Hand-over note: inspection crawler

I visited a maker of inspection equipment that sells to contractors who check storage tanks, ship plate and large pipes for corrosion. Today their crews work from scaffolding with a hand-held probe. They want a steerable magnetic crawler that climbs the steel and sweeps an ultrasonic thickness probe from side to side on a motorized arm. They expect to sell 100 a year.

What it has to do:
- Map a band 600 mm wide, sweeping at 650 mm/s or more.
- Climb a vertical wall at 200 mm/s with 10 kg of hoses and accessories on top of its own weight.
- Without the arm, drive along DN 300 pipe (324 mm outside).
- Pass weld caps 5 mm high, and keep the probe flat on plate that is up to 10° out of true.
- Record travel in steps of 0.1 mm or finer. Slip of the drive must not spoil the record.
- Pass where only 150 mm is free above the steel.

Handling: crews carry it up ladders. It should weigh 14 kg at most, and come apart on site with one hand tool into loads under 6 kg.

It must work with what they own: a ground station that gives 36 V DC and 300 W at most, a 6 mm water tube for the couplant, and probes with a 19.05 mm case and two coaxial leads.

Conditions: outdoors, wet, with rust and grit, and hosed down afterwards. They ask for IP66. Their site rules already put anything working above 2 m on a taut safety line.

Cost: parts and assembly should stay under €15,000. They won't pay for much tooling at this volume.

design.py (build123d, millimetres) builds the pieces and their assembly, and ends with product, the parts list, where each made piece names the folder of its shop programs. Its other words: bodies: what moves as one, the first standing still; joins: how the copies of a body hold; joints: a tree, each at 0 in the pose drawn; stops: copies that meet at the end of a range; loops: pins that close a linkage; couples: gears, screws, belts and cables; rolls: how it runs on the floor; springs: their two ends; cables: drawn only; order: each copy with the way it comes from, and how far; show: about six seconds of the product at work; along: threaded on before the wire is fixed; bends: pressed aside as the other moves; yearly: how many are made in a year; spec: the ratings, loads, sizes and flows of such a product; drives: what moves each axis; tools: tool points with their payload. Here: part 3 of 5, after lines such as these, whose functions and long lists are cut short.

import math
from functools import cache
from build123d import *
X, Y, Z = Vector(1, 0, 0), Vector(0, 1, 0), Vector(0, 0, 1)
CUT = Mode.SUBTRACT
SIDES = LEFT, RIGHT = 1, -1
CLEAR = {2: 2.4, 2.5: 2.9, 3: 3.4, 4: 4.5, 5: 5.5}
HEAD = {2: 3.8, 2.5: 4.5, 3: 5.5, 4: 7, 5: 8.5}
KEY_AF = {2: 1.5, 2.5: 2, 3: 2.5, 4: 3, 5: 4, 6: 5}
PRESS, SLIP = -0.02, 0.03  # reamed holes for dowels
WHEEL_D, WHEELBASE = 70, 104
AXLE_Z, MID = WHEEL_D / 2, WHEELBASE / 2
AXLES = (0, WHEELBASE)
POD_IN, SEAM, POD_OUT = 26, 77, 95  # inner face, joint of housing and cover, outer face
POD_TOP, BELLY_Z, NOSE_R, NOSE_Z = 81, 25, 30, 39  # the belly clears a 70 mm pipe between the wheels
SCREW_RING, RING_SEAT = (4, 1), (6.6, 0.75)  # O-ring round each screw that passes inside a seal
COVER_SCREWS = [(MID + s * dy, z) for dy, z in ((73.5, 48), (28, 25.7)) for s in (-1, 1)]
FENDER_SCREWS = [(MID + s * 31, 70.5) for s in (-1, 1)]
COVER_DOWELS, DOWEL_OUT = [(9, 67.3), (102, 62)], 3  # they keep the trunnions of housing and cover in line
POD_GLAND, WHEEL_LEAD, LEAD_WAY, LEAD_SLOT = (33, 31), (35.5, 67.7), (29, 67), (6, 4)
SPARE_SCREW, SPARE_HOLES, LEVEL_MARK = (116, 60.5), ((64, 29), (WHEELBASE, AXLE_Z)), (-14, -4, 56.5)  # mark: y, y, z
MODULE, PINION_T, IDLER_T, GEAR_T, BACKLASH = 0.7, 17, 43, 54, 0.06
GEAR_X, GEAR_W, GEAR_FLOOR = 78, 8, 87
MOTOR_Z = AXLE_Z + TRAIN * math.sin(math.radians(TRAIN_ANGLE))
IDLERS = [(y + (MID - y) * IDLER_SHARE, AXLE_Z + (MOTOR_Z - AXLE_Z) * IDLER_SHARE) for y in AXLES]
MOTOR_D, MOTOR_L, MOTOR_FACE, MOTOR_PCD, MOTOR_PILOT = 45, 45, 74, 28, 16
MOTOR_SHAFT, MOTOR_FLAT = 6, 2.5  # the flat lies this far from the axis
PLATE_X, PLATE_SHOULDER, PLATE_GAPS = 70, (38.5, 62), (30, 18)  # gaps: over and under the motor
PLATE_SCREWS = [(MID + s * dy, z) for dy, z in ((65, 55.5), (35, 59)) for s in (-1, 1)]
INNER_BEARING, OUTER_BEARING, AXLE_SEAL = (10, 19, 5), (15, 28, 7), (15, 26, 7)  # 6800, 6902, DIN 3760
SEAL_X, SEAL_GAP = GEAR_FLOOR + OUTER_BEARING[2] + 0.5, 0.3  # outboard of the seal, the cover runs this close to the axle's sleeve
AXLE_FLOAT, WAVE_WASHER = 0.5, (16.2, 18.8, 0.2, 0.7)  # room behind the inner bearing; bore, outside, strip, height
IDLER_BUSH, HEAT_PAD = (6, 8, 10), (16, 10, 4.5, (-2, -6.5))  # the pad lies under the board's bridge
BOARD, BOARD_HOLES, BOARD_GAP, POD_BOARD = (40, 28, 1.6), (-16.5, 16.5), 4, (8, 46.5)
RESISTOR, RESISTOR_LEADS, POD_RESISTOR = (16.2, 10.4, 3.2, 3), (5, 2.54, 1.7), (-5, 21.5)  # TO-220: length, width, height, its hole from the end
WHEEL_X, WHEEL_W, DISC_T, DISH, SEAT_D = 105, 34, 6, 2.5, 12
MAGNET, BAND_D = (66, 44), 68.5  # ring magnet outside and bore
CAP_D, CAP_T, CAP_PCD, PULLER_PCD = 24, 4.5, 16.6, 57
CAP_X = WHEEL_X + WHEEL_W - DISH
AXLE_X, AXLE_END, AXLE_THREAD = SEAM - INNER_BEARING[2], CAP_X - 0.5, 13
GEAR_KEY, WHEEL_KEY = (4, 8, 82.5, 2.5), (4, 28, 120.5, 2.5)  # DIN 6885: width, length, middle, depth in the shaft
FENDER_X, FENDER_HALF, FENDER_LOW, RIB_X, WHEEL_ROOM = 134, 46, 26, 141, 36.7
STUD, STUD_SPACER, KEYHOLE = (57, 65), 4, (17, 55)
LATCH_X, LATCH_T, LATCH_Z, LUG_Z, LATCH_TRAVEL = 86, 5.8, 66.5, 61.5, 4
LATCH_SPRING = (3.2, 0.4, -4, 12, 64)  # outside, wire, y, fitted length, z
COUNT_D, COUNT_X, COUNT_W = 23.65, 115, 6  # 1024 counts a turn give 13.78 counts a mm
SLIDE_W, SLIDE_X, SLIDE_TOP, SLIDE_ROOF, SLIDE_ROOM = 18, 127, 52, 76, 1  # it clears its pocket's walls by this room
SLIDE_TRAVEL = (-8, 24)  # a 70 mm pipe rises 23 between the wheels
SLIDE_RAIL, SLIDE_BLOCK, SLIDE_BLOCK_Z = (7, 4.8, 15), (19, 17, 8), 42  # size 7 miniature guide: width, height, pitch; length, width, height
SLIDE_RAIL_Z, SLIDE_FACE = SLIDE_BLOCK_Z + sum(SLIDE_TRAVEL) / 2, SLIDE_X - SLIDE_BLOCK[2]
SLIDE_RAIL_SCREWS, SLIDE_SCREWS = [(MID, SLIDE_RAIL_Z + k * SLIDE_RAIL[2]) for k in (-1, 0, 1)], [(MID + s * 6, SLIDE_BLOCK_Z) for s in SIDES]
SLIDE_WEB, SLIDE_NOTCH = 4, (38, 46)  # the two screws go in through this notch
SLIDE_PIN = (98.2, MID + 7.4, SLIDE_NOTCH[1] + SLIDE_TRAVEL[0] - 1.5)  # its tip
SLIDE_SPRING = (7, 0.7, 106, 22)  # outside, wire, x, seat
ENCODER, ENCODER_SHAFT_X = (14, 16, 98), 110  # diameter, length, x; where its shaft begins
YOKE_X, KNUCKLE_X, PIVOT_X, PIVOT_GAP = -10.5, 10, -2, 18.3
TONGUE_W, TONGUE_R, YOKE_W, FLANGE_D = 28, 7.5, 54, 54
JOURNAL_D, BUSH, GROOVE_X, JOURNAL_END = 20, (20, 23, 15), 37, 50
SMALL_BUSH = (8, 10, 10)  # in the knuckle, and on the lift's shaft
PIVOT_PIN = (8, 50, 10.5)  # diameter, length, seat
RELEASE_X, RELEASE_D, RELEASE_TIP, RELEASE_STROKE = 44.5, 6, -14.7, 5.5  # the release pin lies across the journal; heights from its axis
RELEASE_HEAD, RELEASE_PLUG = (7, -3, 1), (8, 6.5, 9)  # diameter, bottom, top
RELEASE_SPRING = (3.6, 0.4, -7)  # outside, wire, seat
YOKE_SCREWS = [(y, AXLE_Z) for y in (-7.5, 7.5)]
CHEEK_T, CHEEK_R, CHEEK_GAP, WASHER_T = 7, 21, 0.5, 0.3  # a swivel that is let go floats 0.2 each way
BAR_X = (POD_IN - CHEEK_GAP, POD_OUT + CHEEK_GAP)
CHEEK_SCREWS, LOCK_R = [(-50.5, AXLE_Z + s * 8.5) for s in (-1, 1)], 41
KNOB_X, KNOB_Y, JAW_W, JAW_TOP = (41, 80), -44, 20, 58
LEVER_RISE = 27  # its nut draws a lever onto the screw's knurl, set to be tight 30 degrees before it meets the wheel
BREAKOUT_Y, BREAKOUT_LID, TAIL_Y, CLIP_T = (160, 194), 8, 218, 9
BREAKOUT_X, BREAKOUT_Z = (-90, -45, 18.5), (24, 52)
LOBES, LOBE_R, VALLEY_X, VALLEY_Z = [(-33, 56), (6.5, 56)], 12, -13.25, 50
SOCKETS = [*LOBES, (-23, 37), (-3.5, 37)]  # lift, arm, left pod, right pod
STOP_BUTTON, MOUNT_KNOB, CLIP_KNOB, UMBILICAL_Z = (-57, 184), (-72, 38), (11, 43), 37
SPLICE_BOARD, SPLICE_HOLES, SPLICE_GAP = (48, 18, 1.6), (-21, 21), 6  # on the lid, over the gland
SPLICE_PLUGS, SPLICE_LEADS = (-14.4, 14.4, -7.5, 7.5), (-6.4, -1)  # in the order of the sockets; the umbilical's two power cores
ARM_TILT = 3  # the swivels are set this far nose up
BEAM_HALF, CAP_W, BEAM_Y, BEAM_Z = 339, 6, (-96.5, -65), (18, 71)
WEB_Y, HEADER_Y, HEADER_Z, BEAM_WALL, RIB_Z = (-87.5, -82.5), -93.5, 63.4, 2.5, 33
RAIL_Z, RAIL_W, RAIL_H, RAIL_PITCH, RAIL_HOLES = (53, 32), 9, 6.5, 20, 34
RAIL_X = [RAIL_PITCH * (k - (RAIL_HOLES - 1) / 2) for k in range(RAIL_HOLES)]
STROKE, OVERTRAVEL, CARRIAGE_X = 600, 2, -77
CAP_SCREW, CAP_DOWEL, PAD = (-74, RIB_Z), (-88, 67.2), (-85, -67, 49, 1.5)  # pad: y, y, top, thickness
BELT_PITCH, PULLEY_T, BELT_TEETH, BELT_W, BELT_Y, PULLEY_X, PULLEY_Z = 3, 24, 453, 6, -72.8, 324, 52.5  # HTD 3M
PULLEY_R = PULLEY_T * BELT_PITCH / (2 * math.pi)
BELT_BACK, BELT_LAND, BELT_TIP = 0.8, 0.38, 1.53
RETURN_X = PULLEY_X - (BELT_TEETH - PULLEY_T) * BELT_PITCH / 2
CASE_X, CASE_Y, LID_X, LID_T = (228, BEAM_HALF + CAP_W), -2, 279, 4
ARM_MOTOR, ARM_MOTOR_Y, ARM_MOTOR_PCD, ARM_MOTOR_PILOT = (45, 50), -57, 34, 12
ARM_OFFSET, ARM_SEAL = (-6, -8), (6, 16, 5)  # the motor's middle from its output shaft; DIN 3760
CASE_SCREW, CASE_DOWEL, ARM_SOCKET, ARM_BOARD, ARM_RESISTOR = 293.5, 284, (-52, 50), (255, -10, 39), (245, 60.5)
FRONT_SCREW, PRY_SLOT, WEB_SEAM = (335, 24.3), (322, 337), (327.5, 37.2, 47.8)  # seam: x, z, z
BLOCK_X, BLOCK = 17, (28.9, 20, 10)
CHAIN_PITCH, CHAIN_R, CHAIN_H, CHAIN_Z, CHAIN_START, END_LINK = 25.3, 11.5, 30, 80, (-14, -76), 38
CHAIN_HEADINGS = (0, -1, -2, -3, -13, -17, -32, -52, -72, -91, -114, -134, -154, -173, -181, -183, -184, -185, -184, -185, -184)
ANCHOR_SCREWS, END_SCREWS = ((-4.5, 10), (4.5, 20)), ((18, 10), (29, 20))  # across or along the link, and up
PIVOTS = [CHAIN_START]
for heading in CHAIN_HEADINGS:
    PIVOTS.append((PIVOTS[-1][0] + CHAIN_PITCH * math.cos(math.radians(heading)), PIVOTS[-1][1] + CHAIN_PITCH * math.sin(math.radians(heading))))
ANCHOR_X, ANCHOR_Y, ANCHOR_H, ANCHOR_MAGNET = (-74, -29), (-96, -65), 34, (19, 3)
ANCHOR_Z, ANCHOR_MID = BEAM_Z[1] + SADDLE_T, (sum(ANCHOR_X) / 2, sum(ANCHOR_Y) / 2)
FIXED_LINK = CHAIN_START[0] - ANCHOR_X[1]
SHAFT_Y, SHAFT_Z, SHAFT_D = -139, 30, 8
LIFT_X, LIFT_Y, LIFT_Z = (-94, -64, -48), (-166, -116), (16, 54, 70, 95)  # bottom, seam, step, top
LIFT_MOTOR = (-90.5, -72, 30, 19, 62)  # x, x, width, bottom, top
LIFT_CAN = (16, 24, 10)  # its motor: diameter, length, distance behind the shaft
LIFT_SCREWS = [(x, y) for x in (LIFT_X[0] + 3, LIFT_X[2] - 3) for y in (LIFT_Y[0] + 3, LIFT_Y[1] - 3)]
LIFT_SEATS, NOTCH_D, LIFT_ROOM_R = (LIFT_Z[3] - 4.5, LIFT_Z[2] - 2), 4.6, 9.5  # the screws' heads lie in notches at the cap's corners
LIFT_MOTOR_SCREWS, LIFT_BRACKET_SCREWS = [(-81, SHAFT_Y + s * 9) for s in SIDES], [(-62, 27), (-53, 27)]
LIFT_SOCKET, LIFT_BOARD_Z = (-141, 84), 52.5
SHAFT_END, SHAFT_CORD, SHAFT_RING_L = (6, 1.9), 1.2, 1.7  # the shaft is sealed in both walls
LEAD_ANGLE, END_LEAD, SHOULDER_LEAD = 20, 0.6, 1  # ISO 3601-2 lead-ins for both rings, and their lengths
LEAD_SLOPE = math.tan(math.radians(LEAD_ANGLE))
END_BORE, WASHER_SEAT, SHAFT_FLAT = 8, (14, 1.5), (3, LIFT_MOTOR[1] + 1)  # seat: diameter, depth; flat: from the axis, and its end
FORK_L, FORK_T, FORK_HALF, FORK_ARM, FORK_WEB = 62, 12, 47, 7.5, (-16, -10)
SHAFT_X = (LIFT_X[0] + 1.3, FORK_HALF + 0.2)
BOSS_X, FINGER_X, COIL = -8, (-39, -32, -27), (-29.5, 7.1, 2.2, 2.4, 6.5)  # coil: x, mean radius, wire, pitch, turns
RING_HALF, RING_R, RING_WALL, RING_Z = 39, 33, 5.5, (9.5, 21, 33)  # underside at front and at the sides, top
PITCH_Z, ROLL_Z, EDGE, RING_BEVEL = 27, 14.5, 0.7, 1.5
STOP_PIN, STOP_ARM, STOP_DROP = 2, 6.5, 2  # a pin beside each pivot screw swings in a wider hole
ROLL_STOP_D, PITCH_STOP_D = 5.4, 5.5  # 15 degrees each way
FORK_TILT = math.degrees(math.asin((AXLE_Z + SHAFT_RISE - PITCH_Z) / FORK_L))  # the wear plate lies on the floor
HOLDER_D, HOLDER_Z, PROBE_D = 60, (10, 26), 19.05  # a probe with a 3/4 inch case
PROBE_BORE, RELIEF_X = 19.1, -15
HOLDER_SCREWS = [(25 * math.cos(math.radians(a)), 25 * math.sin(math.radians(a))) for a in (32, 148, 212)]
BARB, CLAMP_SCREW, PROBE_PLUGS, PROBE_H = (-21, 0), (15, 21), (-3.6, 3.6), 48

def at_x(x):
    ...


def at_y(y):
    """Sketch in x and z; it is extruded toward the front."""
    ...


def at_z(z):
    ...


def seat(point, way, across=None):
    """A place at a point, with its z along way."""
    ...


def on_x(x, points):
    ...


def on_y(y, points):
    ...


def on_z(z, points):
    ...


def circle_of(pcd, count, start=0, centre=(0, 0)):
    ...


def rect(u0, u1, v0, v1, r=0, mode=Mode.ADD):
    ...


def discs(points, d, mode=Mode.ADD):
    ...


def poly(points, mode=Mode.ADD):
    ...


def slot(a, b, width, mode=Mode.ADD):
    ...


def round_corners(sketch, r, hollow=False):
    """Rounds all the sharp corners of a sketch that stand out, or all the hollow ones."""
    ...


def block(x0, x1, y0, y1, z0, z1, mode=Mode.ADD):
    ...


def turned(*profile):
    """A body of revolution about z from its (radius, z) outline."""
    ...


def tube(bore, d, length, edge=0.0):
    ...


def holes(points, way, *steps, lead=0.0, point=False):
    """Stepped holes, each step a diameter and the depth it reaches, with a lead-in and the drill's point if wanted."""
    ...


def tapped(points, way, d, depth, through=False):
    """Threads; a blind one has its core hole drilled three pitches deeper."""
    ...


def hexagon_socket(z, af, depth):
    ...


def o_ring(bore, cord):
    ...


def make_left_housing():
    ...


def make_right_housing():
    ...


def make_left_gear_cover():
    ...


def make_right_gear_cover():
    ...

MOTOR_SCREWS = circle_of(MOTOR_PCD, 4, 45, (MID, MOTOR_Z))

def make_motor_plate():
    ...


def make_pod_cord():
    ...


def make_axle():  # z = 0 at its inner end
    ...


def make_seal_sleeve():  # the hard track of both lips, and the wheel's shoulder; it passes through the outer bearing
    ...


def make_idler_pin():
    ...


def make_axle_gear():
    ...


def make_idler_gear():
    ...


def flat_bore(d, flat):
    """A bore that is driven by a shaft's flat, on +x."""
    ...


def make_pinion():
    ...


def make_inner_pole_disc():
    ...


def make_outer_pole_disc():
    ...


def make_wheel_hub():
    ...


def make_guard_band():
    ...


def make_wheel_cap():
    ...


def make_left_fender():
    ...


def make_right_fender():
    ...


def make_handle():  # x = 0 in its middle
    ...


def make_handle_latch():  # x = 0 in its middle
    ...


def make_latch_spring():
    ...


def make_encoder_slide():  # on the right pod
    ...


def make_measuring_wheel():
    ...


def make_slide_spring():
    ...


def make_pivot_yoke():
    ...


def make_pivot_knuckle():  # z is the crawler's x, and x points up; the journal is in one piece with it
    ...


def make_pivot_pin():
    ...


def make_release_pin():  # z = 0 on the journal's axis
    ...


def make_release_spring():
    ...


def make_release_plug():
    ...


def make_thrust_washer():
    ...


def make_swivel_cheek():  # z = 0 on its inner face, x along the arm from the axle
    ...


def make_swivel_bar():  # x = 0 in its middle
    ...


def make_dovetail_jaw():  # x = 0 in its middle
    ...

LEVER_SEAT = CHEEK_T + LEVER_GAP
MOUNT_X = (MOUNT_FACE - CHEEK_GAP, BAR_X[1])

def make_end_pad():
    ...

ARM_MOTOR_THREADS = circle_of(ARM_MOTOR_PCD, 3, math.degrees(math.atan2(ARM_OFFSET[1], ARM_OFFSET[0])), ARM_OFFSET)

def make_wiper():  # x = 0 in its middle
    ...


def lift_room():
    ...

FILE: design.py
def make_lift_cap():
    (x0, step, x1), (front, back), (_, seam, shelf, top) = LIFT_X, LIFT_Y, LIFT_Z
    with BuildPart() as cap:
        block(x0, x1, front, back, seam, shelf)
        block(x0, step, front, back, seam, top)
        with BuildSketch(at_z(seam)):
            add(lift_room())
        extrude(amount=shelf - seam - 2.5, mode=CUT)
        with BuildSketch(at_z(seam)):
            rect(x0 + 3, step - 5, front + 3, back - 3, LIFT_ROOM_R)
        extrude(amount=top - seam - 3, mode=CUT)
        for corners, z, out in zip((LIFT_SCREWS[:2], LIFT_SCREWS[2:]), LIFT_SEATS, (-1, 1)):
            with BuildSketch(at_z(z)):
                for (x, y), s in zip(corners, (-1, 1)):
                    rect(x - out * NOTCH_D / 2, x + out * 8, y - s * NOTCH_D / 2, y + s * 8, NOTCH_D / 2)
            extrude(amount=5, mode=CUT)
            holes(on_z(z, corners), -Z, (2.6, z - seam))
        tapped([(step, *LIFT_SOCKET)], -X, 12, 5, through=True)
    return cap.part


def make_lift_shaft():  # z is the carriage's x; the flat faces +x
    r, (end, tip) = SHAFT_D / 2 - 0.02, SHAFT_X
    neck, shoulder = SHAFT_END[0] / 2 - 0.02, end + SHAFT_END[1]
    flat, run_out = SHAFT_FLAT
    with BuildPart() as shaft:  # it goes in greased, neck first; tumbling rounds the edges of its lead-ins
        add(turned((0, end), (neck - END_LEAD * LEAD_SLOPE, end), (neck, end + END_LEAD), (neck, shoulder), (r - SHOULDER_LEAD * LEAD_SLOPE, shoulder),
                   (r, shoulder + SHOULDER_LEAD), (r, tip - 0.5), (r - 0.5, tip), (0, tip)))
        with BuildSketch(at_y(0)):  # the flat passes through the shaft's ring too, so it runs out at the same angle
            poly([(flat, end), (flat, run_out), (r + 1, run_out + (r + 1 - flat) / LEAD_SLOPE), (r + 1, end)])
        extrude(amount=r, both=True, mode=CUT)
        tapped([(0, 0, end)], Z, 3, 8)
        tapped([(0, 0, tip)], -Z, 3, 8)
        holes([(r + 1, 0, sum(FINGER_X[:2]) / 2)], -X, (3 + PRESS, SHAFT_D + 2))
    return shaft.part


def make_lift_finger():  # about the shaft, along the fork; it picks the fork up
    with BuildPart() as finger:
        with BuildSketch(at_x(FINGER_X[0])) as outline:
            discs([(0, 0)], 15)
            rect(FORK_WEB[0], -2, -FORK_T / 2, -2)
            round_corners(outline, 2.1, hollow=True)
        extrude(amount=FINGER_X[1] - FINGER_X[0])
        block(FINGER_X[1], FINGER_X[2], FORK_WEB[0], FORK_WEB[1], -FORK_T / 2, -2)
        holes([(FINGER_X[0], 0, 0)], X, (SHAFT_D + 0.02, FINGER_X[1] - FINGER_X[0]))
        holes([(sum(FINGER_X[:2]) / 2, 0, 8)], -Z, (3 + PRESS, 16))
    return finger.part


COIL_LEG = 14.5


def make_fork_spring():  # one leg lies on the fork, the other under the finger
    x, r, wire, pitch, turns = COIL
    with BuildPart() as spring:
        with Locations(seat((x - wire / 2, 0, 0), X)):  # the coils
            add(tube(2 * r - wire, 2 * r + wire, pitch * turns + wire))
        for leg_x, z in ((x, -r), (x + pitch * turns, r)):
            with Locations(seat((leg_x, -1, z), -Y)):
                add(tube(0, wire - 0.02, COIL_LEG - 1))
    return spring.part


def make_spring_mandrel():  # z is the carriage's x; it centres the coils, and keeps their leg under the finger
    x, r, wire, pitch, turns = COIL
    bore, start, flange, end = SHAFT_D / 2 + 0.05, FINGER_X[1] + 0.2, round(x + pitch * turns + wire / 2 + 0.3, 1), BOSS_X - 0.2
    with BuildPart() as mandrel:
        add(turned((bore, start), (r - wire, start), (r - 1.4, start + 0.6), (r - 1.4, flange), (r + 1, flange), (r + 1, end), (bore, end)))
    return mandrel.part


def make_fork():  # about the shaft, its arms toward -y
    inner = FORK_HALF - FORK_ARM
    with BuildPart() as fork:
        with BuildSketch(at_x(0)):
            slot((0, 0), (-FORK_L, 0), FORK_T + 2)
            rect(-FORK_L - 10, 10, -FORK_T / 2, FORK_T / 2, mode=Mode.INTERSECT)
        extrude(amount=FORK_HALF, both=True)
        chamfer([e for face in fork.faces().filter_by(Axis.X) for e in face.edges()], EDGE)
        with BuildSketch(at_z(0)):
            rect(-inner, inner, -FORK_L - 40, FORK_WEB[0], 30)
            rect(-inner, inner, FORK_WEB[1], 30, 2.1)
        extrude(amount=FORK_T, both=True, mode=CUT)
        with BuildSketch(at_z(-2)):  # room for the finger
            rect(-inner, FINGER_X[2] + 2.5, FORK_WEB[0] - 2.5, 0, 2.1)
        extrude(amount=-FORK_T, mode=CUT)
        holes([(FORK_HALF, 0, 0)], -X, (SHAFT_D + 0.02, 2 * FORK_HALF))
        for s in SIDES:
            tapped([(s * FORK_HALF, -FORK_L, 0)], -s * X, 6, FORK_ARM, through=True)
            holes([(s * FORK_HALF, STOP_ARM - FORK_L, STOP_DROP)], -s * X, (STOP_PIN, 3), point=True)
            holes([(s * FORK_HALF, STOP_ARM - FORK_L, -STOP_DROP)], -s * X, (STOP_PIN + PRESS, FORK_ARM))
    return fork.part


def make_gimbal_ring():
    low, side, top = RING_Z
    with BuildPart() as ring:
        with BuildSketch(at_z(low)):
            RectangleRounded(2 * RING_HALF, 2 * RING_HALF, RING_R)
            RectangleRounded(2 * (RING_HALF - RING_WALL), 2 * (RING_HALF - RING_WALL), RING_R - RING_WALL, mode=CUT)
        extrude(amount=top - low)
        chamfer(ring.faces().sort_by(Axis.Z)[-1].outer_wire().edges(), RING_BEVEL)
        chamfer(ring.faces().sort_by(Axis.Z)[-1].inner_wires()[0].edges(), EDGE)
        with BuildSketch(at_y(0)):  # the underside rises to the sides, so that the holder can rock
            for s in SIDES:
                poly([(s * 9, low), (s * RING_HALF, side), (s * (RING_HALF + 1), side), (s * (RING_HALF + 1), low)])
        extrude(amount=RING_HALF + 1, both=True, mode=CUT)
        for s in SIDES:
            holes([(s * RING_HALF, 0, PITCH_Z)], -s * X, (4 + SLIP, RING_WALL))
            tapped([(0, s * RING_HALF, ROLL_Z)], -s * Y, 6, RING_WALL, through=True)
            holes([(0, s * RING_HALF, ROLL_Z + STOP_ARM)], -s * Y, (STOP_PIN + PRESS, RING_WALL))
            holes([Vector(s * RING_HALF, 0, PITCH_Z) + Vector(0, STOP_ARM, -STOP_DROP).rotate(Axis.X, FORK_TILT)], -s * X, (PITCH_STOP_D, 3), point=True)
    return ring.part


def make_probe_holder():
    low, top = HOLDER_Z
    with BuildPart() as holder:
        with BuildSketch(at_z(low)):
            Circle(HOLDER_D / 2)
            rect(-40, 40, -HOLDER_D / 2 + 0.5, HOLDER_D / 2 - 0.5, mode=Mode.INTERSECT)
        extrude(amount=top - low)
        holes([(0, 0, top)], -Z, (PROBE_BORE, top - low), lead=0.5)
        block(0, HOLDER_D, -0.8, 0.8, low, top, CUT)
        with BuildSketch(at_z(top)):  # the slit runs on past the bore, so that the jaws give
            slot((RELIEF_X, 0), (0, 0), 3.2)
        extrude(amount=low - top, mode=CUT)
        holes(on_z(top, HOLDER_SCREWS), -Z, (CLEAR[3], top - low))
        holes([(*BARB, top)], -Z, (5, 7), (4.2, top - low))
        holes([(CLAMP_SCREW[0], -HOLDER_D / 2, CLAMP_SCREW[1])], Y, (6, HOLDER_D / 2 - 7), (CLEAR[3], HOLDER_D / 2))
        holes([(CLAMP_SCREW[0], HOLDER_D / 2, CLAMP_SCREW[1])], -Y, (6, HOLDER_D / 2 - 9), (3, HOLDER_D / 2))
        holes([(0, -HOLDER_D / 2, ROLL_Z)], Y, (4 + SLIP, HOLDER_D))
        for s in SIDES:
            holes([(0, s * HOLDER_D / 2, ROLL_Z + STOP_ARM)], -s * Y, (ROLL_STOP_D, 4.5), point=True)
    return holder.part


def make_wear_plate():
    r, top = HOLDER_D / 2, HOLDER_Z[0]
    with BuildPart() as plate:
        add(turned((10.5, 0), (r - 2, 0), (r, 2), (r, top), (10.5, top)))
        tapped(on_z(top, HOLDER_SCREWS), -Z, 3, top, through=True)
        holes([(*BARB, top)], -Z, (3.5, top))
        with BuildSketch():  # water runs from the barb to the gap under the probe
            slot(BARB, (0, 0), 4.4)
        extrude(amount=1.5, mode=CUT)
    return plate.part


# ---------------------------------------------------------------- bought parts
@cache
def cap_screw(d, length):  # ISO 4762
    r, R = d / 2, HEAD[d] / 2
    with BuildPart() as screw:
        add(turned((0, -length), (r - 0.12 * d, -length), (r, 0.12 * d - length), (r, 0), (R, 0), (R, 0.9 * d), (R - 0.1 * d, d), (0, d)))
        hexagon_socket(d, KEY_AF[d], 0.55 * d)
    return screw.part


@cache
def button_screw(d, length):  # ISO 7380
    r, R, h = d / 2, 0.95 * d, 0.55 * d
    with BuildPart() as screw:
        add(turned((0, -length), (r - 0.12 * d, -length), (r, 0.12 * d - length), (r, 0), (R, 0), (R, 0.15 * h), (0.85 * R, 0.5 * h), (0.45 * R, h), (0, h)))
        hexagon_socket(h, 0.62 * d, 0.6 * h)
    return screw.part


@cache
def flat_screw(d, length):  # ISO 10642
    r = d / 2
    with BuildPart() as screw:
        add(turned((0, -length), (r - 0.1 * d, -length), (r, 0.1 * d - length), (r, -0.62 * d), (1.12 * d, 0), (0, 0)))
        hexagon_socket(0, 0.62 * d, 0.44 * d)
    return screw.part


@cache
def set_screw(d, length, dog=0.0):  # ISO 4026; M6 with a dog point, ISO 4028
    r = d / 2
    tip = [(0, -length), (1.7, -length), (1.98, 0.3 - length), (1.98, dog - length), (r, dog - length)] if dog else [(0, -length), (r - 0.12 * d, -length), (r, 0.12 * d - length)]
    with BuildPart() as screw:
        add(turned(*tip, (r, 0), (0, 0)))
        hexagon_socket(0, d / 2, 0.5 * d)
    return screw.part


def nut(d, flats, height):  # ISO 4032, ISO 4035
    with BuildPart() as part:
        with BuildSketch():
            RegularPolygon(flats / 2, 6, major_radius=False)
            Circle(d / 2, mode=CUT)
        extrude(amount=height)
    return part.part


def bush(size):  # ISO 3547, sold oversize
    return tube(size[0] + 0.04, size[1] + 0.04, size[2], 0.3)


def make_heat_pad():  # it stands on the wall under the board
    with BuildPart() as pad:
        block(-HEAT_PAD[0] / 2, HEAT_PAD[0] / 2, -HEAT_PAD[1] / 2, HEAT_PAD[1] / 2, 0, HEAT_PAD[2])
    return pad.part


@cache
def dowel(d, length):  # ISO 2338
    return tube(0, d, length, d / 10)


def inner_ring(size):
    bore, d, width = size
    return tube(bore, bore + 0.32 * (d - bore), width)


def outer_ring(size):
    """The outer ring with its balls and seals."""
    bore, d, width = size
    r, R, section = bore / 2, d / 2, (d - bore) / 2
    return turned((r + 0.32 * section + 0.05, 0.3), (R - 0.32 * section, 0.3), (R - 0.32 * section, 0), (R - 0.3, 0), (R, 0.3), (R, width - 0.3), (R - 0.3, width),
                  (R - 0.32 * section, width), (R - 0.32 * section, width - 0.3), (r + 0.32 * section + 0.05, width - 0.3))


def parallel_key(size):  # DIN 6885 A, lying on x = 0 along z
    with BuildPart() as key:
        with BuildSketch(at_x(0)):
            SlotOverall(size[1], size[0], rotation=90)
        extrude(amount=size[0])
    return key.part


def shaft_seal(size):  # DIN 3760 A, its open side on z = 0
    r, R, w = size[0] / 2 - 0.2, size[1] / 2 + 0.1, size[2]
    return turned((R, 0.6), (R, w - 0.6), (R - 0.4, w), (r + 1.5, w), (r + 1.4, w - 2), (r, 2), (r + 1.6, 0.4), (r + 2.4, 1), (r + 2.1, w - 2), (R - 1.5, w - 2), (R - 1.5, 0), (R - 0.4, 0))


def duo_seal(size):
    """Two sprung lips back to back: one keeps the grease in, the other the water out."""
    r, R, w = size[0] / 2 - 0.2, size[1] / 2 + 0.1, size[2]
    web = w / 2 - 0.5
    half = [(R, 0.6), (R - 0.4, 0), (R - 1.5, 0), (R - 1.5, web), (r + 2.1, web), (r + 2.4, 0.9), (r + 1.6, 0.3), (r, 1.4), (r + 1.4, web)]
    return turned(*half, *[(radius, w - z) for radius, z in half[::-1]])


def make_wave_washer():  # three waves; it stands on z = 0
    bore, d, strip, height = WAVE_WASHER
    with BuildPart() as wave:
        for k in range(9):
            with BuildSketch(Plane.XZ.rotated((0, 0, 15 * k))):
                z = (height - strip) * math.sin(math.pi * k / 8) ** 2
                rect(bore / 2, d / 2, z, z + strip)
        loft()
    with BuildPart() as washer:
        with PolarLocations(0, 3):
            add(wave.part)
    return washer.part


def make_brake_resistor():  # its hole on the z axis, its leads toward +x
    (length, width, height, hole), (lead, half, z) = RESISTOR, RESISTOR_LEADS
    with BuildPart() as resistor:
        block(-hole, length - hole, -width / 2, width / 2, 0, height)
        holes([(0, 0, 0)], Z, (3.2, height))
        for s in SIDES:
            block(length - hole, length - hole + lead, s * half - 0.4, s * half + 0.4, z - 0.25, z + 0.25)
    return resistor.part


def gearmotor_case(d, length, pilot, threads, middle=(0, 0)):
    """A flat motor on a spur gearbox 24 long; its face lies on z = 0, its shaft on the z axis."""
    r = d / 2
    with BuildPart() as motor:
        with Locations(middle):
            add(turned((0, -length), (r - 1.5, -length), (r - 1, 0.5 - length), (r - 1, -24), (r, -24), (r, -0.4), (r - 0.4, 0), (0, 0)))
        add(tube(0, pilot, 2))
        holes([(0, 0, 2)], -Z, (MOTOR_SHAFT + 0.1, 12))
        holes(on_z(0, threads), -Z, (3, 6))
    return motor.part


def make_drive_motor():
    return gearmotor_case(MOTOR_D, MOTOR_L, MOTOR_PILOT, circle_of(MOTOR_PCD, 4, 45))

def make_arm_motor():
    return gearmotor_case(*ARM_MOTOR, ARM_MOTOR_PILOT, ARM_MOTOR_THREADS, ARM_OFFSET)


def motor_shaft(flat, end):  # the flat runs from this height to its end
    r = MOTOR_SHAFT / 2
    with BuildPart() as shaft:
        add(turned((0, -9.9), (r, -9.9), (r, end - 0.5), (r - 0.5, end), (0, end)))
        block(MOTOR_FLAT, r, -r, r, flat, end, CUT)
    return shaft.part


def make_drive_pulley():  # z = 0 in the middle of the belt, the hub toward +z
    r = PULLEY_R - BELT_LAND
    with BuildPart() as pulley:
        add(turned((3.5, -4.6), (13, -4.6), (13, -3.6), (r, -3.6), (r, 3.6), (13, 3.6), (13, 4.6), (7, 4.6), (7, 9), (0, 9), (0, -4.1), (3.015, -4.1)))
        with BuildSketch(at_z(-4.6)):  # the bore has a flat, which the shaft's flat drives
            add(flat_bore(MOTOR_SHAFT + 0.03, MOTOR_FLAT + 0.02))
        extrude(amount=13.6, mode=CUT)
        with BuildSketch(at_z(-3.6)):
            with PolarLocations(r - 0.3, PULLEY_T, start_angle=180 / PULLEY_T):
                RectangleRounded(2, 2, 0.7)
        extrude(amount=7.2, mode=CUT)
        holes([(7, 0, 6.8)], -X, (3, 5))
    return pulley.part


def make_belt():  # about the drive pulley, the return roller toward -x
    run = PULLEY_X - RETURN_X

    def point(s, h):
        """s along the pitch line from the top of the drive pulley, h outside it."""
        s, side = s % (BELT_TEETH * BELT_PITCH), 1
        if s >= run + math.pi * PULLEY_R:
            s, side = s - run - math.pi * PULLEY_R, -1
        a = max(s - run, 0) / PULLEY_R
        return -run / 2 + side * (run / 2 - min(s, run) - (PULLEY_R + h) * math.sin(a)), side * (PULLEY_R + h) * math.cos(a)

    tooth = ((-0.9, -BELT_LAND), (-0.45, -BELT_TIP), (0.45, -BELT_TIP), (0.9, -BELT_LAND))
    inside = Wire.make_polygon([(*point((k + 0.5) * BELT_PITCH + u, h), -BELT_W / 2) for k in range(BELT_TEETH) for u, h in tooth])
    with BuildSketch(at_z(-BELT_W / 2)) as back:
        slot((0, 0), (-run, 0), 2 * (PULLEY_R + BELT_BACK))
    with BuildPart() as belt:
        extrude(Face(back.sketch.face().outer_wire(), [inside]), amount=BELT_W, dir=Z)
    return belt.part


def rail_section(play, width=RAIL_W, height=RAIL_H):
    w, h, k = width / 2 + play, height + play, height / RAIL_H
    edge = [(w, 0), (w, 2.9 * k), (w - 0.8 * k, 3.8 * k), (w - 0.8 * k, 4.4 * k), (w, 5.2 * k), (w, h - 0.3), (w - 0.3, h)]
    return edge + [(-u, v) for u, v in edge[::-1]]


def make_guide_rail():  # size 9 miniature profile rail, along x on z = 0
    with BuildPart() as rail:
        with BuildSketch(at_x(0)):
            poly(rail_section(0))
        extrude(amount=BEAM_HALF - 0.5, both=True)
        holes([(x, 0, RAIL_H) for x in RAIL_X], -Z, (6, 3.5), (3.5, RAIL_H))
    return rail.part


BLOCK_THREADS = [(x, y) for x in (-5, 5) for y in (-7.5, 7.5)]


def make_guide_block():
    length, width, height = BLOCK
    with BuildPart() as carriage:
        block(-9.5, 9.5, -width / 2, width / 2, 2, height)
        block(-length / 2, length / 2, 0.3 - width / 2, width / 2 - 0.3, 2, height - 0.4)
        with BuildSketch(at_x(0)):
            poly(rail_section(0.08))
        extrude(amount=length, both=True, mode=CUT)
        holes(on_z(height, BLOCK_THREADS), -Z, (3, 3))
    return carriage.part


def make_slide_rail():  # size 7 miniature profile rail, along x on z = 0
    width, height, pitch = SLIDE_RAIL
    with BuildPart() as rail:
        with BuildSketch(at_x(0)):
            poly(rail_section(0, width, height))
        extrude(amount=(SLIDE_BLOCK[0] + SLIDE_TRAVEL[1] - SLIDE_TRAVEL[0]) / 2, both=True)
        holes([(k * pitch, 0, height) for k in (-1, 0, 1)], -Z, (4.2, 2.3), (CLEAR[2], height))
    return rail.part


SLIDE_THREADS = [(0, y - MID) for y, _ in SLIDE_SCREWS]


def make_slide_block():  # short, with a wiper at each end
    length, width, height = SLIDE_BLOCK
    with BuildPart() as carriage:
        block(-4.8, 4.8, -width / 2, width / 2, 1.5, height)
        block(-length / 2, length / 2, 0.3 - width / 2, width / 2 - 0.3, 1.5, height - 0.4)
        with BuildSketch(at_x(0)):
            poly(rail_section(0.05, *SLIDE_RAIL[:2]))
        extrude(amount=length, both=True, mode=CUT)
        holes(on_z(height, SLIDE_THREADS), -Z, (2, 2.5))
    return carriage.part


def chain_plates(length, outer, inner):
    """Both side plates of a link from x = 0 to length: a round cheek with an eye at x = 0, an inner cheek with a pin at the other end."""
    r = CHAIN_R
    with BuildPart() as plates:
        for z0, z1, own, other in ((0, 2, 0, length), (2.15, 4, length, 0)):
            with BuildSketch(at_z(z0)):
                rect(0, length, 1.5 - r, r - 1.5)
                if (outer, inner)[own > 0]:
                    discs([(own, 0)], 2 * r)
                if (outer, inner)[other > 0]:
                    discs([(other, 0)], 2 * r + 0.5, CUT)
            extrude(amount=z1 - z0)
        with BuildSketch(at_z(1)):
            rect(0, length, 1.5 - r, r - 1.5)
            discs([(x, 0) for x, jointed in ((0, outer), (length, inner)) if jointed], 2 * r + 0.5, CUT)
        extrude(amount=2)
        if outer:
            holes([(0, 0, 0)], Z, (8.5, 0.5), (6.15, 2))
            add(tube(15, 16.4, 0.4), mode=CUT)
        if inner:
            with Locations((length, 0, 0.3)):
                add(tube(3.4, 6, 2))
        mirror(about=at_z(CHAIN_H / 2))
    return plates.part


def make_chain_link():  # it bends toward -y, where its cross bar is
    with BuildPart() as link:
        add(chain_plates(CHAIN_PITCH, True, True))
        block(CHAIN_PITCH / 2 - 3.5, CHAIN_PITCH / 2 + 3.5, -CHAIN_R, 2.5 - CHAIN_R, 0, CHAIN_H)
        for s in SIDES:  # lugs, between which a flap snaps on
            for z in (1, CHAIN_H - 3):
                block(CHAIN_PITCH / 2 + s * 3.6, CHAIN_PITCH / 2 + s * 5, CHAIN_R - 1.6, CHAIN_R + 0.3, z, z + 2)
    return link.part


def make_chain_flap():
    with BuildPart() as flap:
        block(CHAIN_PITCH / 2 - 3.5, CHAIN_PITCH / 2 + 3.5, CHAIN_R - 1.5, CHAIN_R + 0.3, 0, CHAIN_H)
    return flap.part


def make_fixed_chain_end():  # x = 0 on its pivot
    with BuildPart() as link:
        with Locations((-FIXED_LINK, 0, 0)):
            add(chain_plates(FIXED_LINK, False, True))
        block(-FIXED_LINK, 2.5 - FIXED_LINK, 1.5 - CHAIN_R, CHAIN_R - 1.5, 0, CHAIN_H)
        holes([(-FIXED_LINK, -dy, dz) for dy, dz in ANCHOR_SCREWS], X, (5.2, 2.5))
    return link.part


def make_moving_chain_end():  # x = 0 on its pivot
    with BuildPart() as link:
        add(chain_plates(END_LINK, True, False))
        block(CHAIN_R + 0.5, END_LINK - 1.5, -CHAIN_R, 2.5 - CHAIN_R, 0, CHAIN_H)
        with BuildSketch():
            poly([(7, CHAIN_R - 1.5), (END_LINK, -1), (END_LINK, CHAIN_R)])
        extrude(amount=CHAIN_H, mode=CUT)
        holes([(dx, -CHAIN_R, dz) for dx, dz in END_SCREWS], Y, (5.2, 2.5))
    return link.part


def make_socket():  # size 1 push-pull, M12 x 1; the panel's face is z = 0
    with BuildPart() as socket:
        add(turned((0, -10), (6, -10), (6, 0), (7.5, 0), (7.5, 2), (6.5, 2.6), (6.5, 5), (4.5, 5), (4.5, -4), (0, -4)))
        block(4, 5.3, -0.8, 0.8, -4, 5, CUT)  # keyway
    return socket.part


def make_plug():
    grip = [p for z in (9, 12, 15, 18, 21) for p in ((6, z), (5.6, z + 0.4), (6, z + 0.8))]
    with BuildPart() as plug:
        add(turned((0, -4), (4.48, -4), (4.48, 5), (6, 5.2), *grip, (6, 25), (5.2, 26), (5.2, 30), (0, 30)))
        block(4, 5.2, -0.7, 0.7, -3, 4)
    return plug.part


def make_plug_boot():
    return turned((0, 30), (5, 30), (5, 35), (3.2, 49), (0, 49))


def make_encoder_socket():  # size 00 push-pull, M7 x 0.5; the panel's face is z = 0
    return turned((0, -7), (3.5, -7), (3.5, 0), (4.5, 0), (4.5, 1.5), (2.5, 1.5), (2.5, -4), (0, -4))


def make_encoder_plug():
    return turned((0, -4), (2.48, -4), (2.48, 1.5), (3.2, 1.7), (3.2, 13), (2.2, 14), (1.6, 17), (0, 17))


def make_elbow_gland():  # M8 x 1.25, its outlet along +x
    with BuildPart() as gland:
        add(turned((2.4, -7), (4, -7), (4, 0), (6, 0), (6, 3), (5, 3), (5, 11), (3.5, 13), (0, 13), (0, 4), (2.4, 4)))
        with Locations(seat((0, 0, 8), X)):
            add(turned((0, 0), (4.4, 0), (4.4, 12), (3, 14), (0, 14)))
    return gland.part


def make_umbilical_gland():  # M16 x 1.5; behind its seal, two screws draw a saddle down on the cable
    with BuildPart() as gland:
        add(turned((4.6, -BREAKOUT_LID), (8, -BREAKOUT_LID), (8, 0), (10, 0), (10, 4), (8, 4), (8, 6), (9.5, 6), (9.5, 14), (7, 17), (7, 27), (4.6, 27)))
        block(-12, 12, -3, 3, 20, 27)
        holes([(0, 0, 27)], -Z, (9.2, 8))
        with Locations(*[seat((s * 9.3, 3, 23.5), Y) for s in SIDES]):
            add(tube(0, 5, 2, 0.5))
    return gland.part


def make_stop_switch():
    return turned((0, -18), (5, -18), (5, -8), (6, -8), (6, 0), (7.5, 0), (7.5, 1.5), (6.5, 3), (4, 3), (4, -2), (0, -2))


def make_stop_button():
    with BuildPart() as button:
        add(turned((0, -2), (3.98, -2), (3.98, 5), (6, 5), (6, 11), (0, 11)))
        fillet(button.edges().sort_by(Axis.Z)[-1], 3.5)
    return button.part


@cache
def wing_knob(d, length):
    with BuildPart() as knob:
        add(turned((0, -length), (d / 2 - 0.6, -length), (d / 2, 0.6 - length), (d / 2, 0), (6, 0), (6.5, 8), (6, 15), (0, 15)))
        with BuildSketch(at_z(6)):
            Ellipse(13.5, 4.5)
        extrude(amount=10)
        fillet(knob.edges().group_by(Axis.Z)[-1], 0.9)
    return knob.part


def make_encoder_body():
    d, length, x = ENCODER
    return turned((0, 0), (d / 2, 0), (d / 2, length), (2.04, length), (2.04, ENCODER_SHAFT_X - x), (0, ENCODER_SHAFT_X - x))


LIFT_BOARD_SCREWS = [(SHAFT_Y - 2 + u, LIFT_BOARD_Z) for u in BOARD_HOLES]


def make_lift_actuator():
    x0, x1, width, low, top = LIFT_MOTOR
    with BuildPart() as motor:
        with BuildSketch(at_z(low)) as plan:
            rect(x0, x1, SHAFT_Y - width / 2, SHAFT_Y + width / 2)
            round_corners(plan, 5)
        extrude(amount=top - low)
        block(x1 - 8, x1, SHAFT_Y - 21, SHAFT_Y + 17, LIFT_BOARD_Z - 5, LIFT_BOARD_Z + 5)
        with Locations(((x0 + x1) / 2, SHAFT_Y + LIFT_CAN[2], top - 1)):
            add(tube(0, LIFT_CAN[0], LIFT_CAN[1] + 1, 0.5))
        holes([(x0, SHAFT_Y, SHAFT_Z)], X, (12.1, x1 - x0))
        holes(on_z(low, LIFT_MOTOR_SCREWS), Z, (3, 6))
        holes(on_x(x1, LIFT_BOARD_SCREWS), -X, (2.5, 6))
    return motor.part


def make_lift_actuator_hub():
    with BuildPart() as hub:
        with BuildSketch():
            Circle(6)
            with BuildSketch(mode=CUT):
                Circle(SHAFT_D / 2)
                rect(3.03, 5, -5, 5, mode=CUT)
        extrude(amount=LIFT_MOTOR[1] - LIFT_MOTOR[0])
    return hub.part


def make_probe():  # dual element, 3/4 inch case
    r = PROBE_D / 2
    with BuildPart() as probe:
        add(turned((0, 0.5), (r, 0.5), (r, 42), (r - 1.5, 43.5), (7.5, 43.5), (7.5, PROBE_H), (7, PROBE_H + 0.5), (0, PROBE_H + 0.5)))
        for s in SIDES:  # spanner flats
            block(s * 8.5, s * r, -r, r, 29, 36, CUT)
        for x in PROBE_PLUGS:
            with Locations((x, 0, PROBE_H)):
                add(tube(0, 4, 5))
    return probe.part


def make_probe_plug():
    with BuildPart() as plug:
        add(turned((2, 1.5), (2.9, 1.5), (2.9, 6.5), (2.6, 7), (2.6, 8), (3.2, 8.5), (3.2, 12), (0, 12), (0, 5), (2, 5)))
        with BuildSketch(at_z(2)):
            RegularPolygon(3, 6, major_radius=False, rotation=30)
            Circle(2.5, mode=CUT)
        extrude(amount=4)
    return plug.part


def make_probe_boot():
    return turned((0, 12), (3.4, 12), (3.4, 22), (2.4, 26), (0, 26))


def make_anchor_magnet():  # its face on z = 0
    r, h = ANCHOR_MAGNET[0] / 2, ANCHOR_MAGNET[1]
    return turned((1.7, -h), (r, -h), (r, 0), (3.36, 0), (1.7, -1.66))


def make_hose_barb():  # M5, for a 6 x 4 tube
    with BuildPart() as barb:
        add(turned((1.25, -5), (2.5, -5), (2.5, 0), (2, 0), (2, 9), (2.5, 9), (1.8, 14), (1.25, 14)))
        with BuildSketch():
            RegularPolygon(4, 6, major_radius=False)
            Circle(1.25, mode=CUT)
        extrude(amount=5)
    return barb.part


def make_servo_board():
    with BuildPart() as board:
        with BuildSketch():
            RectangleRounded(BOARD[0], BOARD[1], 2)
            discs([(u, 0) for u in BOARD_HOLES], 2.7, CUT)
        extrude(amount=BOARD[2])
    return board.part


def make_breakout_board():
    with BuildPart() as board:
        with BuildSketch():
            RectangleRounded(SPLICE_BOARD[0], SPLICE_BOARD[1], 6)
            discs([(u, 0) for u in SPLICE_HOLES], 2.7, CUT)
            discs([(0, v) for v in SPLICE_LEADS], 1.6, CUT)
        extrude(amount=SPLICE_BOARD[2])
    return board.part


# ---------------------------------------------------------------- places
def point(place, x=0.0, y=0.0, z=0.0):
    return [round(v, 3) for v in (place * Pos(x, y, z)).position]


def way(place, direction):
    return [round(v, 6) for v in (place * Pos(direction)).position - place.position]


def meshed(centre, phase, teeth, other, other_teeth):
    """The angle of a gear's first tooth when it meshes with one at this phase."""
    line = math.degrees(math.atan2(other[1] - centre[1], other[0] - centre[0]))
    return (line + 180 + 180 / other_teeth + (line - phase) * teeth / other_teeth + 180 / other_teeth) % (360 / other_teeth) - 180 / other_teeth


HALF_TURN = Pos(0, WHEELBASE, 0) * Rot(0, 0, 180)
PODS = (Location(), HALF_TURN)  # the right pod has the left one's drive train, turned round
CENTRES = [(AXLES[0], AXLE_Z), IDLERS[0], (MID, MOTOR_Z), IDLERS[1], (AXLES[1], AXLE_Z)]
TEETH, PHASES = (GEAR_T, IDLER_T, PINION_T, IDLER_T, GEAR_T), [29]
for k in range(4):
    PHASES.append(meshed(CENTRES[k], PHASES[k], TEETH[k], CENTRES[k + 1], TEETH[k + 1]))


def shafts(*stations):
    """Places on the shafts of both trains, with z outward from the crawler's middle."""
    return [pod * seat((0, *CENTRES[k]), X, Y) * Rot(0, 0, PHASES[k]) for pod in PODS for k in stations]


def up(z):
    return Pos(0, 0, z)


def facing(frame, points, direction, across=None):
    return [frame * seat(p, direction, across) for p in points]


def in_pods(x, points, direction):
    return [place for pod in PODS for place in facing(pod, on_x(x, points), direction)]


WHEELS, IDLER_SHAFTS, PINION_SHAFTS = shafts(0, 4), shafts(1, 3), shafts(2)
WORLD, COUNTER = Location(), seat((0, MID, COUNT_D / 2), -X, Y)
ARM = up(AXLE_Z) * Rot(-ARM_TILT, 0, 0) * up(-AXLE_Z)
CHEEKS = [*[ARM * seat((s * x, 0, AXLE_Z), s * out * X, -Y) for s in SIDES for x, out in zip(BAR_X, (-1, 1))],
          *[HALF_TURN * seat((x, 0, AXLE_Z), out * X, -Y) for x, out in zip(MOUNT_X, (-1, 1))]]  # inner, outer: left, right, rear
LOCKS = (CHEEKS[3], CHEEKS[2], CHEEKS[5])  # right swivel, outside and inside, and the umbilical mount
RELEASE, ENCODER_SOCKET = Pos(RELEASE_X, 0, AXLE_Z), seat((-POD_OUT, *WHEEL_LEAD), -X)
LEVERS = [lock * Pos(LOCK_R, 0, LEVER_SEAT) * Rot(0, 0, turn * LEVER_RISE) * Pos(-LOCK_R, 0, 0) for lock, turn in zip(LOCKS, (-1, 1, 1))]
JAWS = [ARM * Pos(s * x, 0, 0) for s in SIDES for x in KNOB_X]
CARRIAGE = ARM * Pos(CARRIAGE_X, 0, 0)
PULLEY, ROLLER = [ARM * seat((x, BELT_Y, PULLEY_Z), -Y, X) for x in (PULLEY_X, RETURN_X)]
ARM_DRIVE = ARM * seat((PULLEY_X, ARM_MOTOR_Y, PULLEY_Z), -Y, X)
LINKS = [ARM * Pos(*p, CHAIN_Z) * Rot(0, 0, heading) for p, heading in zip(PIVOTS, (*CHAIN_HEADINGS, 180))]
PIVOT = point(CARRIAGE, 0, SHAFT_Y, SHAFT_Z)
FORK = Pos(*PIVOT) * Rot(FORK_TILT, 0, 0)
SHAFT, GIMBAL = FORK * seat((0, 0, 0), X, Z), Pos(*point(FORK, 0, -FORK_L, 0)[:2], 0)
SHAFT_ENDS = [SHAFT * seat((0, 0, x), out * Z) for x, out in zip(SHAFT_X, (-1, 1))]
PLUGS = [*facing(WORLD, on_y(BREAKOUT_Y[0], SOCKETS), -Y, Z), ARM * seat((CASE_X[0], *ARM_SOCKET), -X, Z),
         CARRIAGE * seat((LIFT_X[1], *LIFT_SOCKET), X, Z)]
GLANDS = [seat((s * POD_IN, *POD_GLAND), -s * X, outlet) for s, outlet in zip(SIDES, (Z, Y))]  # the left pod's lead comes down from an arch
BOARDS = [*[seat((s * (PLATE_X - BOARD_GAP), *POD_BOARD), -s * X, -s * Y) for s in SIDES],
          ARM * seat((ARM_BOARD[0], ARM_BOARD[1] - BOARD_GAP, ARM_BOARD[2]), -Y, X),
          CARRIAGE * seat((LIFT_MOTOR[1] + BOARD_GAP, SHAFT_Y - 2, LIFT_BOARD_Z), X, Y)]
RESISTORS = [*[seat((s * PLATE_X, *POD_RESISTOR), -s * X, Y) for s in SIDES], ARM * seat((ARM_RESISTOR[0], ARM_BOARD[1], ARM_RESISTOR[1]), -Y, X)]
SLIDE_WAY = seat((-SLIDE_X, MID, SLIDE_RAIL_Z), X, Z)
RING_SEATS = in_pods(SEAM, COVER_SCREWS + FENDER_SCREWS, X) + facing(ARM, [(CASE_SCREW, BEAM_Y[1], RIB_Z)], Y)
MAGNETS = [ARM * seat((*ANCHOR_MID, z), out * Z) for z, out in ((ANCHOR_Z, -1), (ANCHOR_Z + ANCHOR_H, 1))]
STOP, SPLICE = Pos(*STOP_BUTTON, BREAKOUT_Z[1]), seat((VALLEY_X, BREAKOUT_Y[1] - SPLICE_GAP, UMBILICAL_Z), -Y, X)
LID_Y, FLOOR = BREAKOUT_Y[1] + BREAKOUT_LID, BEAM_HALF + CAP_W - PAD[3]

if __name__ == "__main__":
    cord, plate, seal, axle, axle_gear, idler, pinion = (make_pod_cord(), make_motor_plate(), duo_seal(AXLE_SEAL), make_axle(), make_axle_gear(),
                                                         make_idler_gear(), make_pinion())
    inner_disc, outer_disc, hub, band, cap = make_inner_pole_disc(), make_outer_pole_disc(), make_wheel_hub(), make_guard_band(), make_wheel_cap()
    drive_motor, drive_shaft, board = make_drive_motor(), motor_shaft(3, GEAR_X + GEAR_W - MOTOR_FACE), make_servo_board()
    handle, latch, cheek, bar, jaw = make_handle(), make_handle_latch(), make_swivel_cheek(), make_swivel_bar(), make_dovetail_jaw()
    rail, guide_block, wiper, pad, link, flap = make_guide_rail(), make_guide_block(), make_wiper(), make_end_pad(), make_chain_link(), make_chain_flap()
    socket, plug, boot, gland = make_socket(), make_plug(), make_plug_boot(), make_elbow_gland()
    assembly = Compound(children=[
        Location() * make_right_housing(),  # Right housing
        Location() * make_left_housing(),  # Left housing
        Location() * make_right_gear_cover(),  # Right gear cover
        Location() * make_left_gear_cover(),  # Left gear cover
        *[pod * cord for pod in PODS],  # Sealing cord
        *[p * up(RING_SEAT[1] - SCREW_RING[1] / 2) * o_ring(*SCREW_RING) for p in RING_SEATS],  # Screw O-ring
        *[pod * plate for pod in PODS],  # Motor plate
        *[p * button_screw(3, 12) for p in in_pods(PLATE_X, PLATE_SCREWS, -X)],  # Plate screw
        *[p * cap_screw(4, 20) for p in in_pods(POD_OUT - 5, COVER_SCREWS, X)],  # Cover screw
        *[seat((s * (SEAM + DOWEL_OUT), *at), -s * X) * dowel(3, 8) for s in SIDES for at in COVER_DOWELS],  # Cover dowel
        *[p * cap_screw(3, 5) for p in (seat((POD_OUT, *SPARE_SCREW), X), ARM * seat((-FRONT_SCREW[0], WEB_Y[0] + 2, FRONT_SCREW[1]), -Y))],  # Blanking screw
        *[pod * seat((MOTOR_FACE, MID, MOTOR_Z), X, Y) * drive_motor for pod in PODS],  # Drive motor
        *[p * up(MOTOR_FACE) * drive_shaft for p in PINION_SHAFTS],  # Drive motor shaft
        *[p * flat_screw(3, 8) for p in in_pods(SEAM, MOTOR_SCREWS, X)],  # Drive motor screw
        *[p * up(GEAR_X) * pinion for p in PINION_SHAFTS],  # Pinion
        *[p * up(GEAR_X) * idler for p in IDLER_SHAFTS],  # Idler gear
        *[p * up(GEAR_FLOOR - 0.2 - IDLER_BUSH[2]) * bush(IDLER_BUSH) for p in IDLER_SHAFTS],  # Idler bush
        *[p * up(MOTOR_FACE + 0.3) * make_idler_pin() for p in IDLER_SHAFTS],  # Idler pin
        *[p * up(AXLE_X) * axle for p in WHEELS],  # Axle
        *[p * up(SEAL_X) * make_seal_sleeve() for p in WHEELS],  # Seal sleeve
        *[p * up(GEAR_X) * axle_gear for p in WHEELS],  # Axle gear
        *[p * Pos(OUTER_BEARING[0] / 2 - GEAR_KEY[3], 0, GEAR_KEY[2]) * parallel_key(GEAR_KEY) for p in WHEELS],  # Gear key
        *[p * up(AXLE_X - AXLE_FLOAT) * make_wave_washer() for p in WHEELS],  # Wave washer
        *[p * up(AXLE_X) * inner_ring(INNER_BEARING) for p in WHEELS],  # Inner bearing ring
        *[p * up(AXLE_X) * outer_ring(INNER_BEARING) for p in WHEELS],  # Inner bearing
        *[p * up(GEAR_FLOOR) * inner_ring(OUTER_BEARING) for p in WHEELS],  # Outer bearing ring
        *[p * up(GEAR_FLOOR) * outer_ring(OUTER_BEARING) for p in WHEELS],  # Outer bearing
        *[p * up(SEAL_X) * seal for p in WHEELS],  # Axle seal
        *[p * Pos(SEAT_D / 2 - WHEEL_KEY[3], 0, WHEEL_KEY[2]) * parallel_key(WHEEL_KEY) for p in WHEELS],  # Wheel key
        *[p * up(WHEEL_X) * inner_disc for p in WHEELS],  # Inner pole disc
        *[p * up(WHEEL_X + DISC_T) * hub for p in WHEELS],  # Wheel hub
        *[p * up(WHEEL_X + DISC_T) * tube(MAGNET[1], MAGNET[0], WHEEL_W - 2 * DISC_T) for p in WHEELS],  # Wheel magnet
        *[p * up(WHEEL_X + DISC_T + 0.05) * band for p in WHEELS],  # Guard band
        *[p * up(WHEEL_X + WHEEL_W - DISC_T) * outer_disc for p in WHEELS],  # Outer pole disc
        *[p * up(CAP_X) * cap for p in WHEELS],  # Wheel cap
        *[p * up(CAP_X + CAP_T) * flat_screw(5, 16) for p in WHEELS],  # Wheel screw
        *[p * Pos(*at, CAP_X + CAP_T) * flat_screw(2, 8) for p in WHEELS for at in circle_of(CAP_PCD, 6, 30)],  # Wheel cap screw
        *[p * board for p in BOARDS],  # Servo board
        *[p * Pos(u, 0, -BOARD_GAP) * tube(2.7, 5, BOARD_GAP) for p in BOARDS for u in BOARD_HOLES],  # Board spacer
        *[p * Pos(*HEAT_PAD[3], -BOARD_GAP) * make_heat_pad() for p in BOARDS],  # Heat pad
        *[p * Pos(u, 0, BOARD[2]) * cap_screw(2.5, 10) for p in BOARDS for u in BOARD_HOLES],  # Board screw
        *[p * make_brake_resistor() for p in RESISTORS],  # Brake resistor
        *[p * up(RESISTOR[2]) * button_screw(3, 8) for p in RESISTORS],  # Resistor screw
        *[p * gland for p in GLANDS],  # Elbow gland
        ENCODER_SOCKET * make_encoder_socket(),  # Encoder socket
        ENCODER_SOCKET * make_encoder_plug(),  # Encoder plug
        Location() * make_left_fender(),  # Left fender
        Location() * make_right_fender(),  # Right fender
        *[p * cap_screw(4, 60) for p in in_pods(FENDER_X - 4.5, FENDER_SCREWS, X)],  # Fender screw
        *[seat((s * FENDER_X, *STUD), s * X) * tube(5.3, 7, STUD_SPACER) for s in SIDES],  # Stud spacer
        *[seat((s * (FENDER_X + STUD_SPACER), *STUD), s * X) * cap_screw(5, 10) for s in SIDES],  # Accessory stud
        *[Pos(s * LATCH_X, 0, 0) * handle for s in SIDES],  # Handle
        *[Pos(s * LATCH_X, 0, 0) * latch for s in SIDES],  # Handle latch
        *[seat((s * LATCH_X, LATCH_SPRING[2], LATCH_SPRING[4]), Y) * make_latch_spring() for s in SIDES],  # Latch spring
        SLIDE_WAY * make_slide_rail(),  # Slide rail
        *[p * cap_screw(2, 8) for p in facing(WORLD, on_x(2.5 - SLIDE_X, SLIDE_RAIL_SCREWS), X)],  # Slide rail screw
        SLIDE_WAY * Pos(SLIDE_BLOCK_Z - SLIDE_RAIL_Z, 0, 0) * make_slide_block(),  # Slide block
        Location() * make_encoder_slide(),  # Encoder slide
        *[p * cap_screw(2, 6) for p in facing(WORLD, on_x(SLIDE_WEB - SLIDE_FACE, SLIDE_SCREWS), X)],  # Slide screw
        COUNTER * up(ENCODER[2]) * make_encoder_body(),  # Encoder
        COUNTER * up(ENCODER_SHAFT_X) * tube(0, 4, COUNT_X + COUNT_W - ENCODER_SHAFT_X, 0.3),  # Encoder shaft
        COUNTER * up(COUNT_X) * make_measuring_wheel(),  # Measuring wheel
        COUNTER * seat((2 + 8, 0, COUNT_X + COUNT_W / 2), X) * set_screw(3, 8),  # Measuring wheel screw
        Pos(-SLIDE_SPRING[2], MID, SLIDE_SPRING[3]) * make_slide_spring(),  # Slide spring
        Pos(-SLIDE_SPRING[2], MID, POD_TOP) * flat_screw(3, 30),  # Spring guide screw
        seat((-SLIDE_PIN[0], *SLIDE_PIN[1:]), Y) * dowel(3, 8),  # Slide pin
        Location() * make_pivot_yoke(),  # Pivot yoke
        *[p * flat_screw(5, 16) for p in facing(WORLD, on_x(YOKE_X, YOKE_SCREWS), X)],  # Yoke screw
        seat((PIVOT_X, -PIVOT_PIN[1] / 2, AXLE_Z), Y) * make_pivot_pin(),  # Pivot pin
        seat((0, 0, AXLE_Z), X, Z) * make_pivot_knuckle(),  # Pivot knuckle
        *[seat((PIVOT_X, s * TONGUE_W / 2, AXLE_Z), -s * Y) * bush(SMALL_BUSH) for s in SIDES],  # Knuckle bush
        RELEASE * make_release_pin(),  # Release pin
        RELEASE * up(RELEASE_SPRING[2]) * make_release_spring(),  # Release spring
        RELEASE * up(RELEASE_PLUG[1]) * make_release_plug(),  # Release plug
        seat((POD_IN - 7.5, 0, AXLE_Z), X) * bush(BUSH),  # Pivot bush
        seat((GROOVE_X, 0, AXLE_Z - JOURNAL_D / 2 + 2.3 - 16), -Z) * set_screw(5, 16),  # Bayonet screw
        *[p * cheek for p in CHEEKS],  # Swivel cheek
        *[p * up(-WASHER_T) * make_thrust_washer() for p in CHEEKS],  # Thrust washer
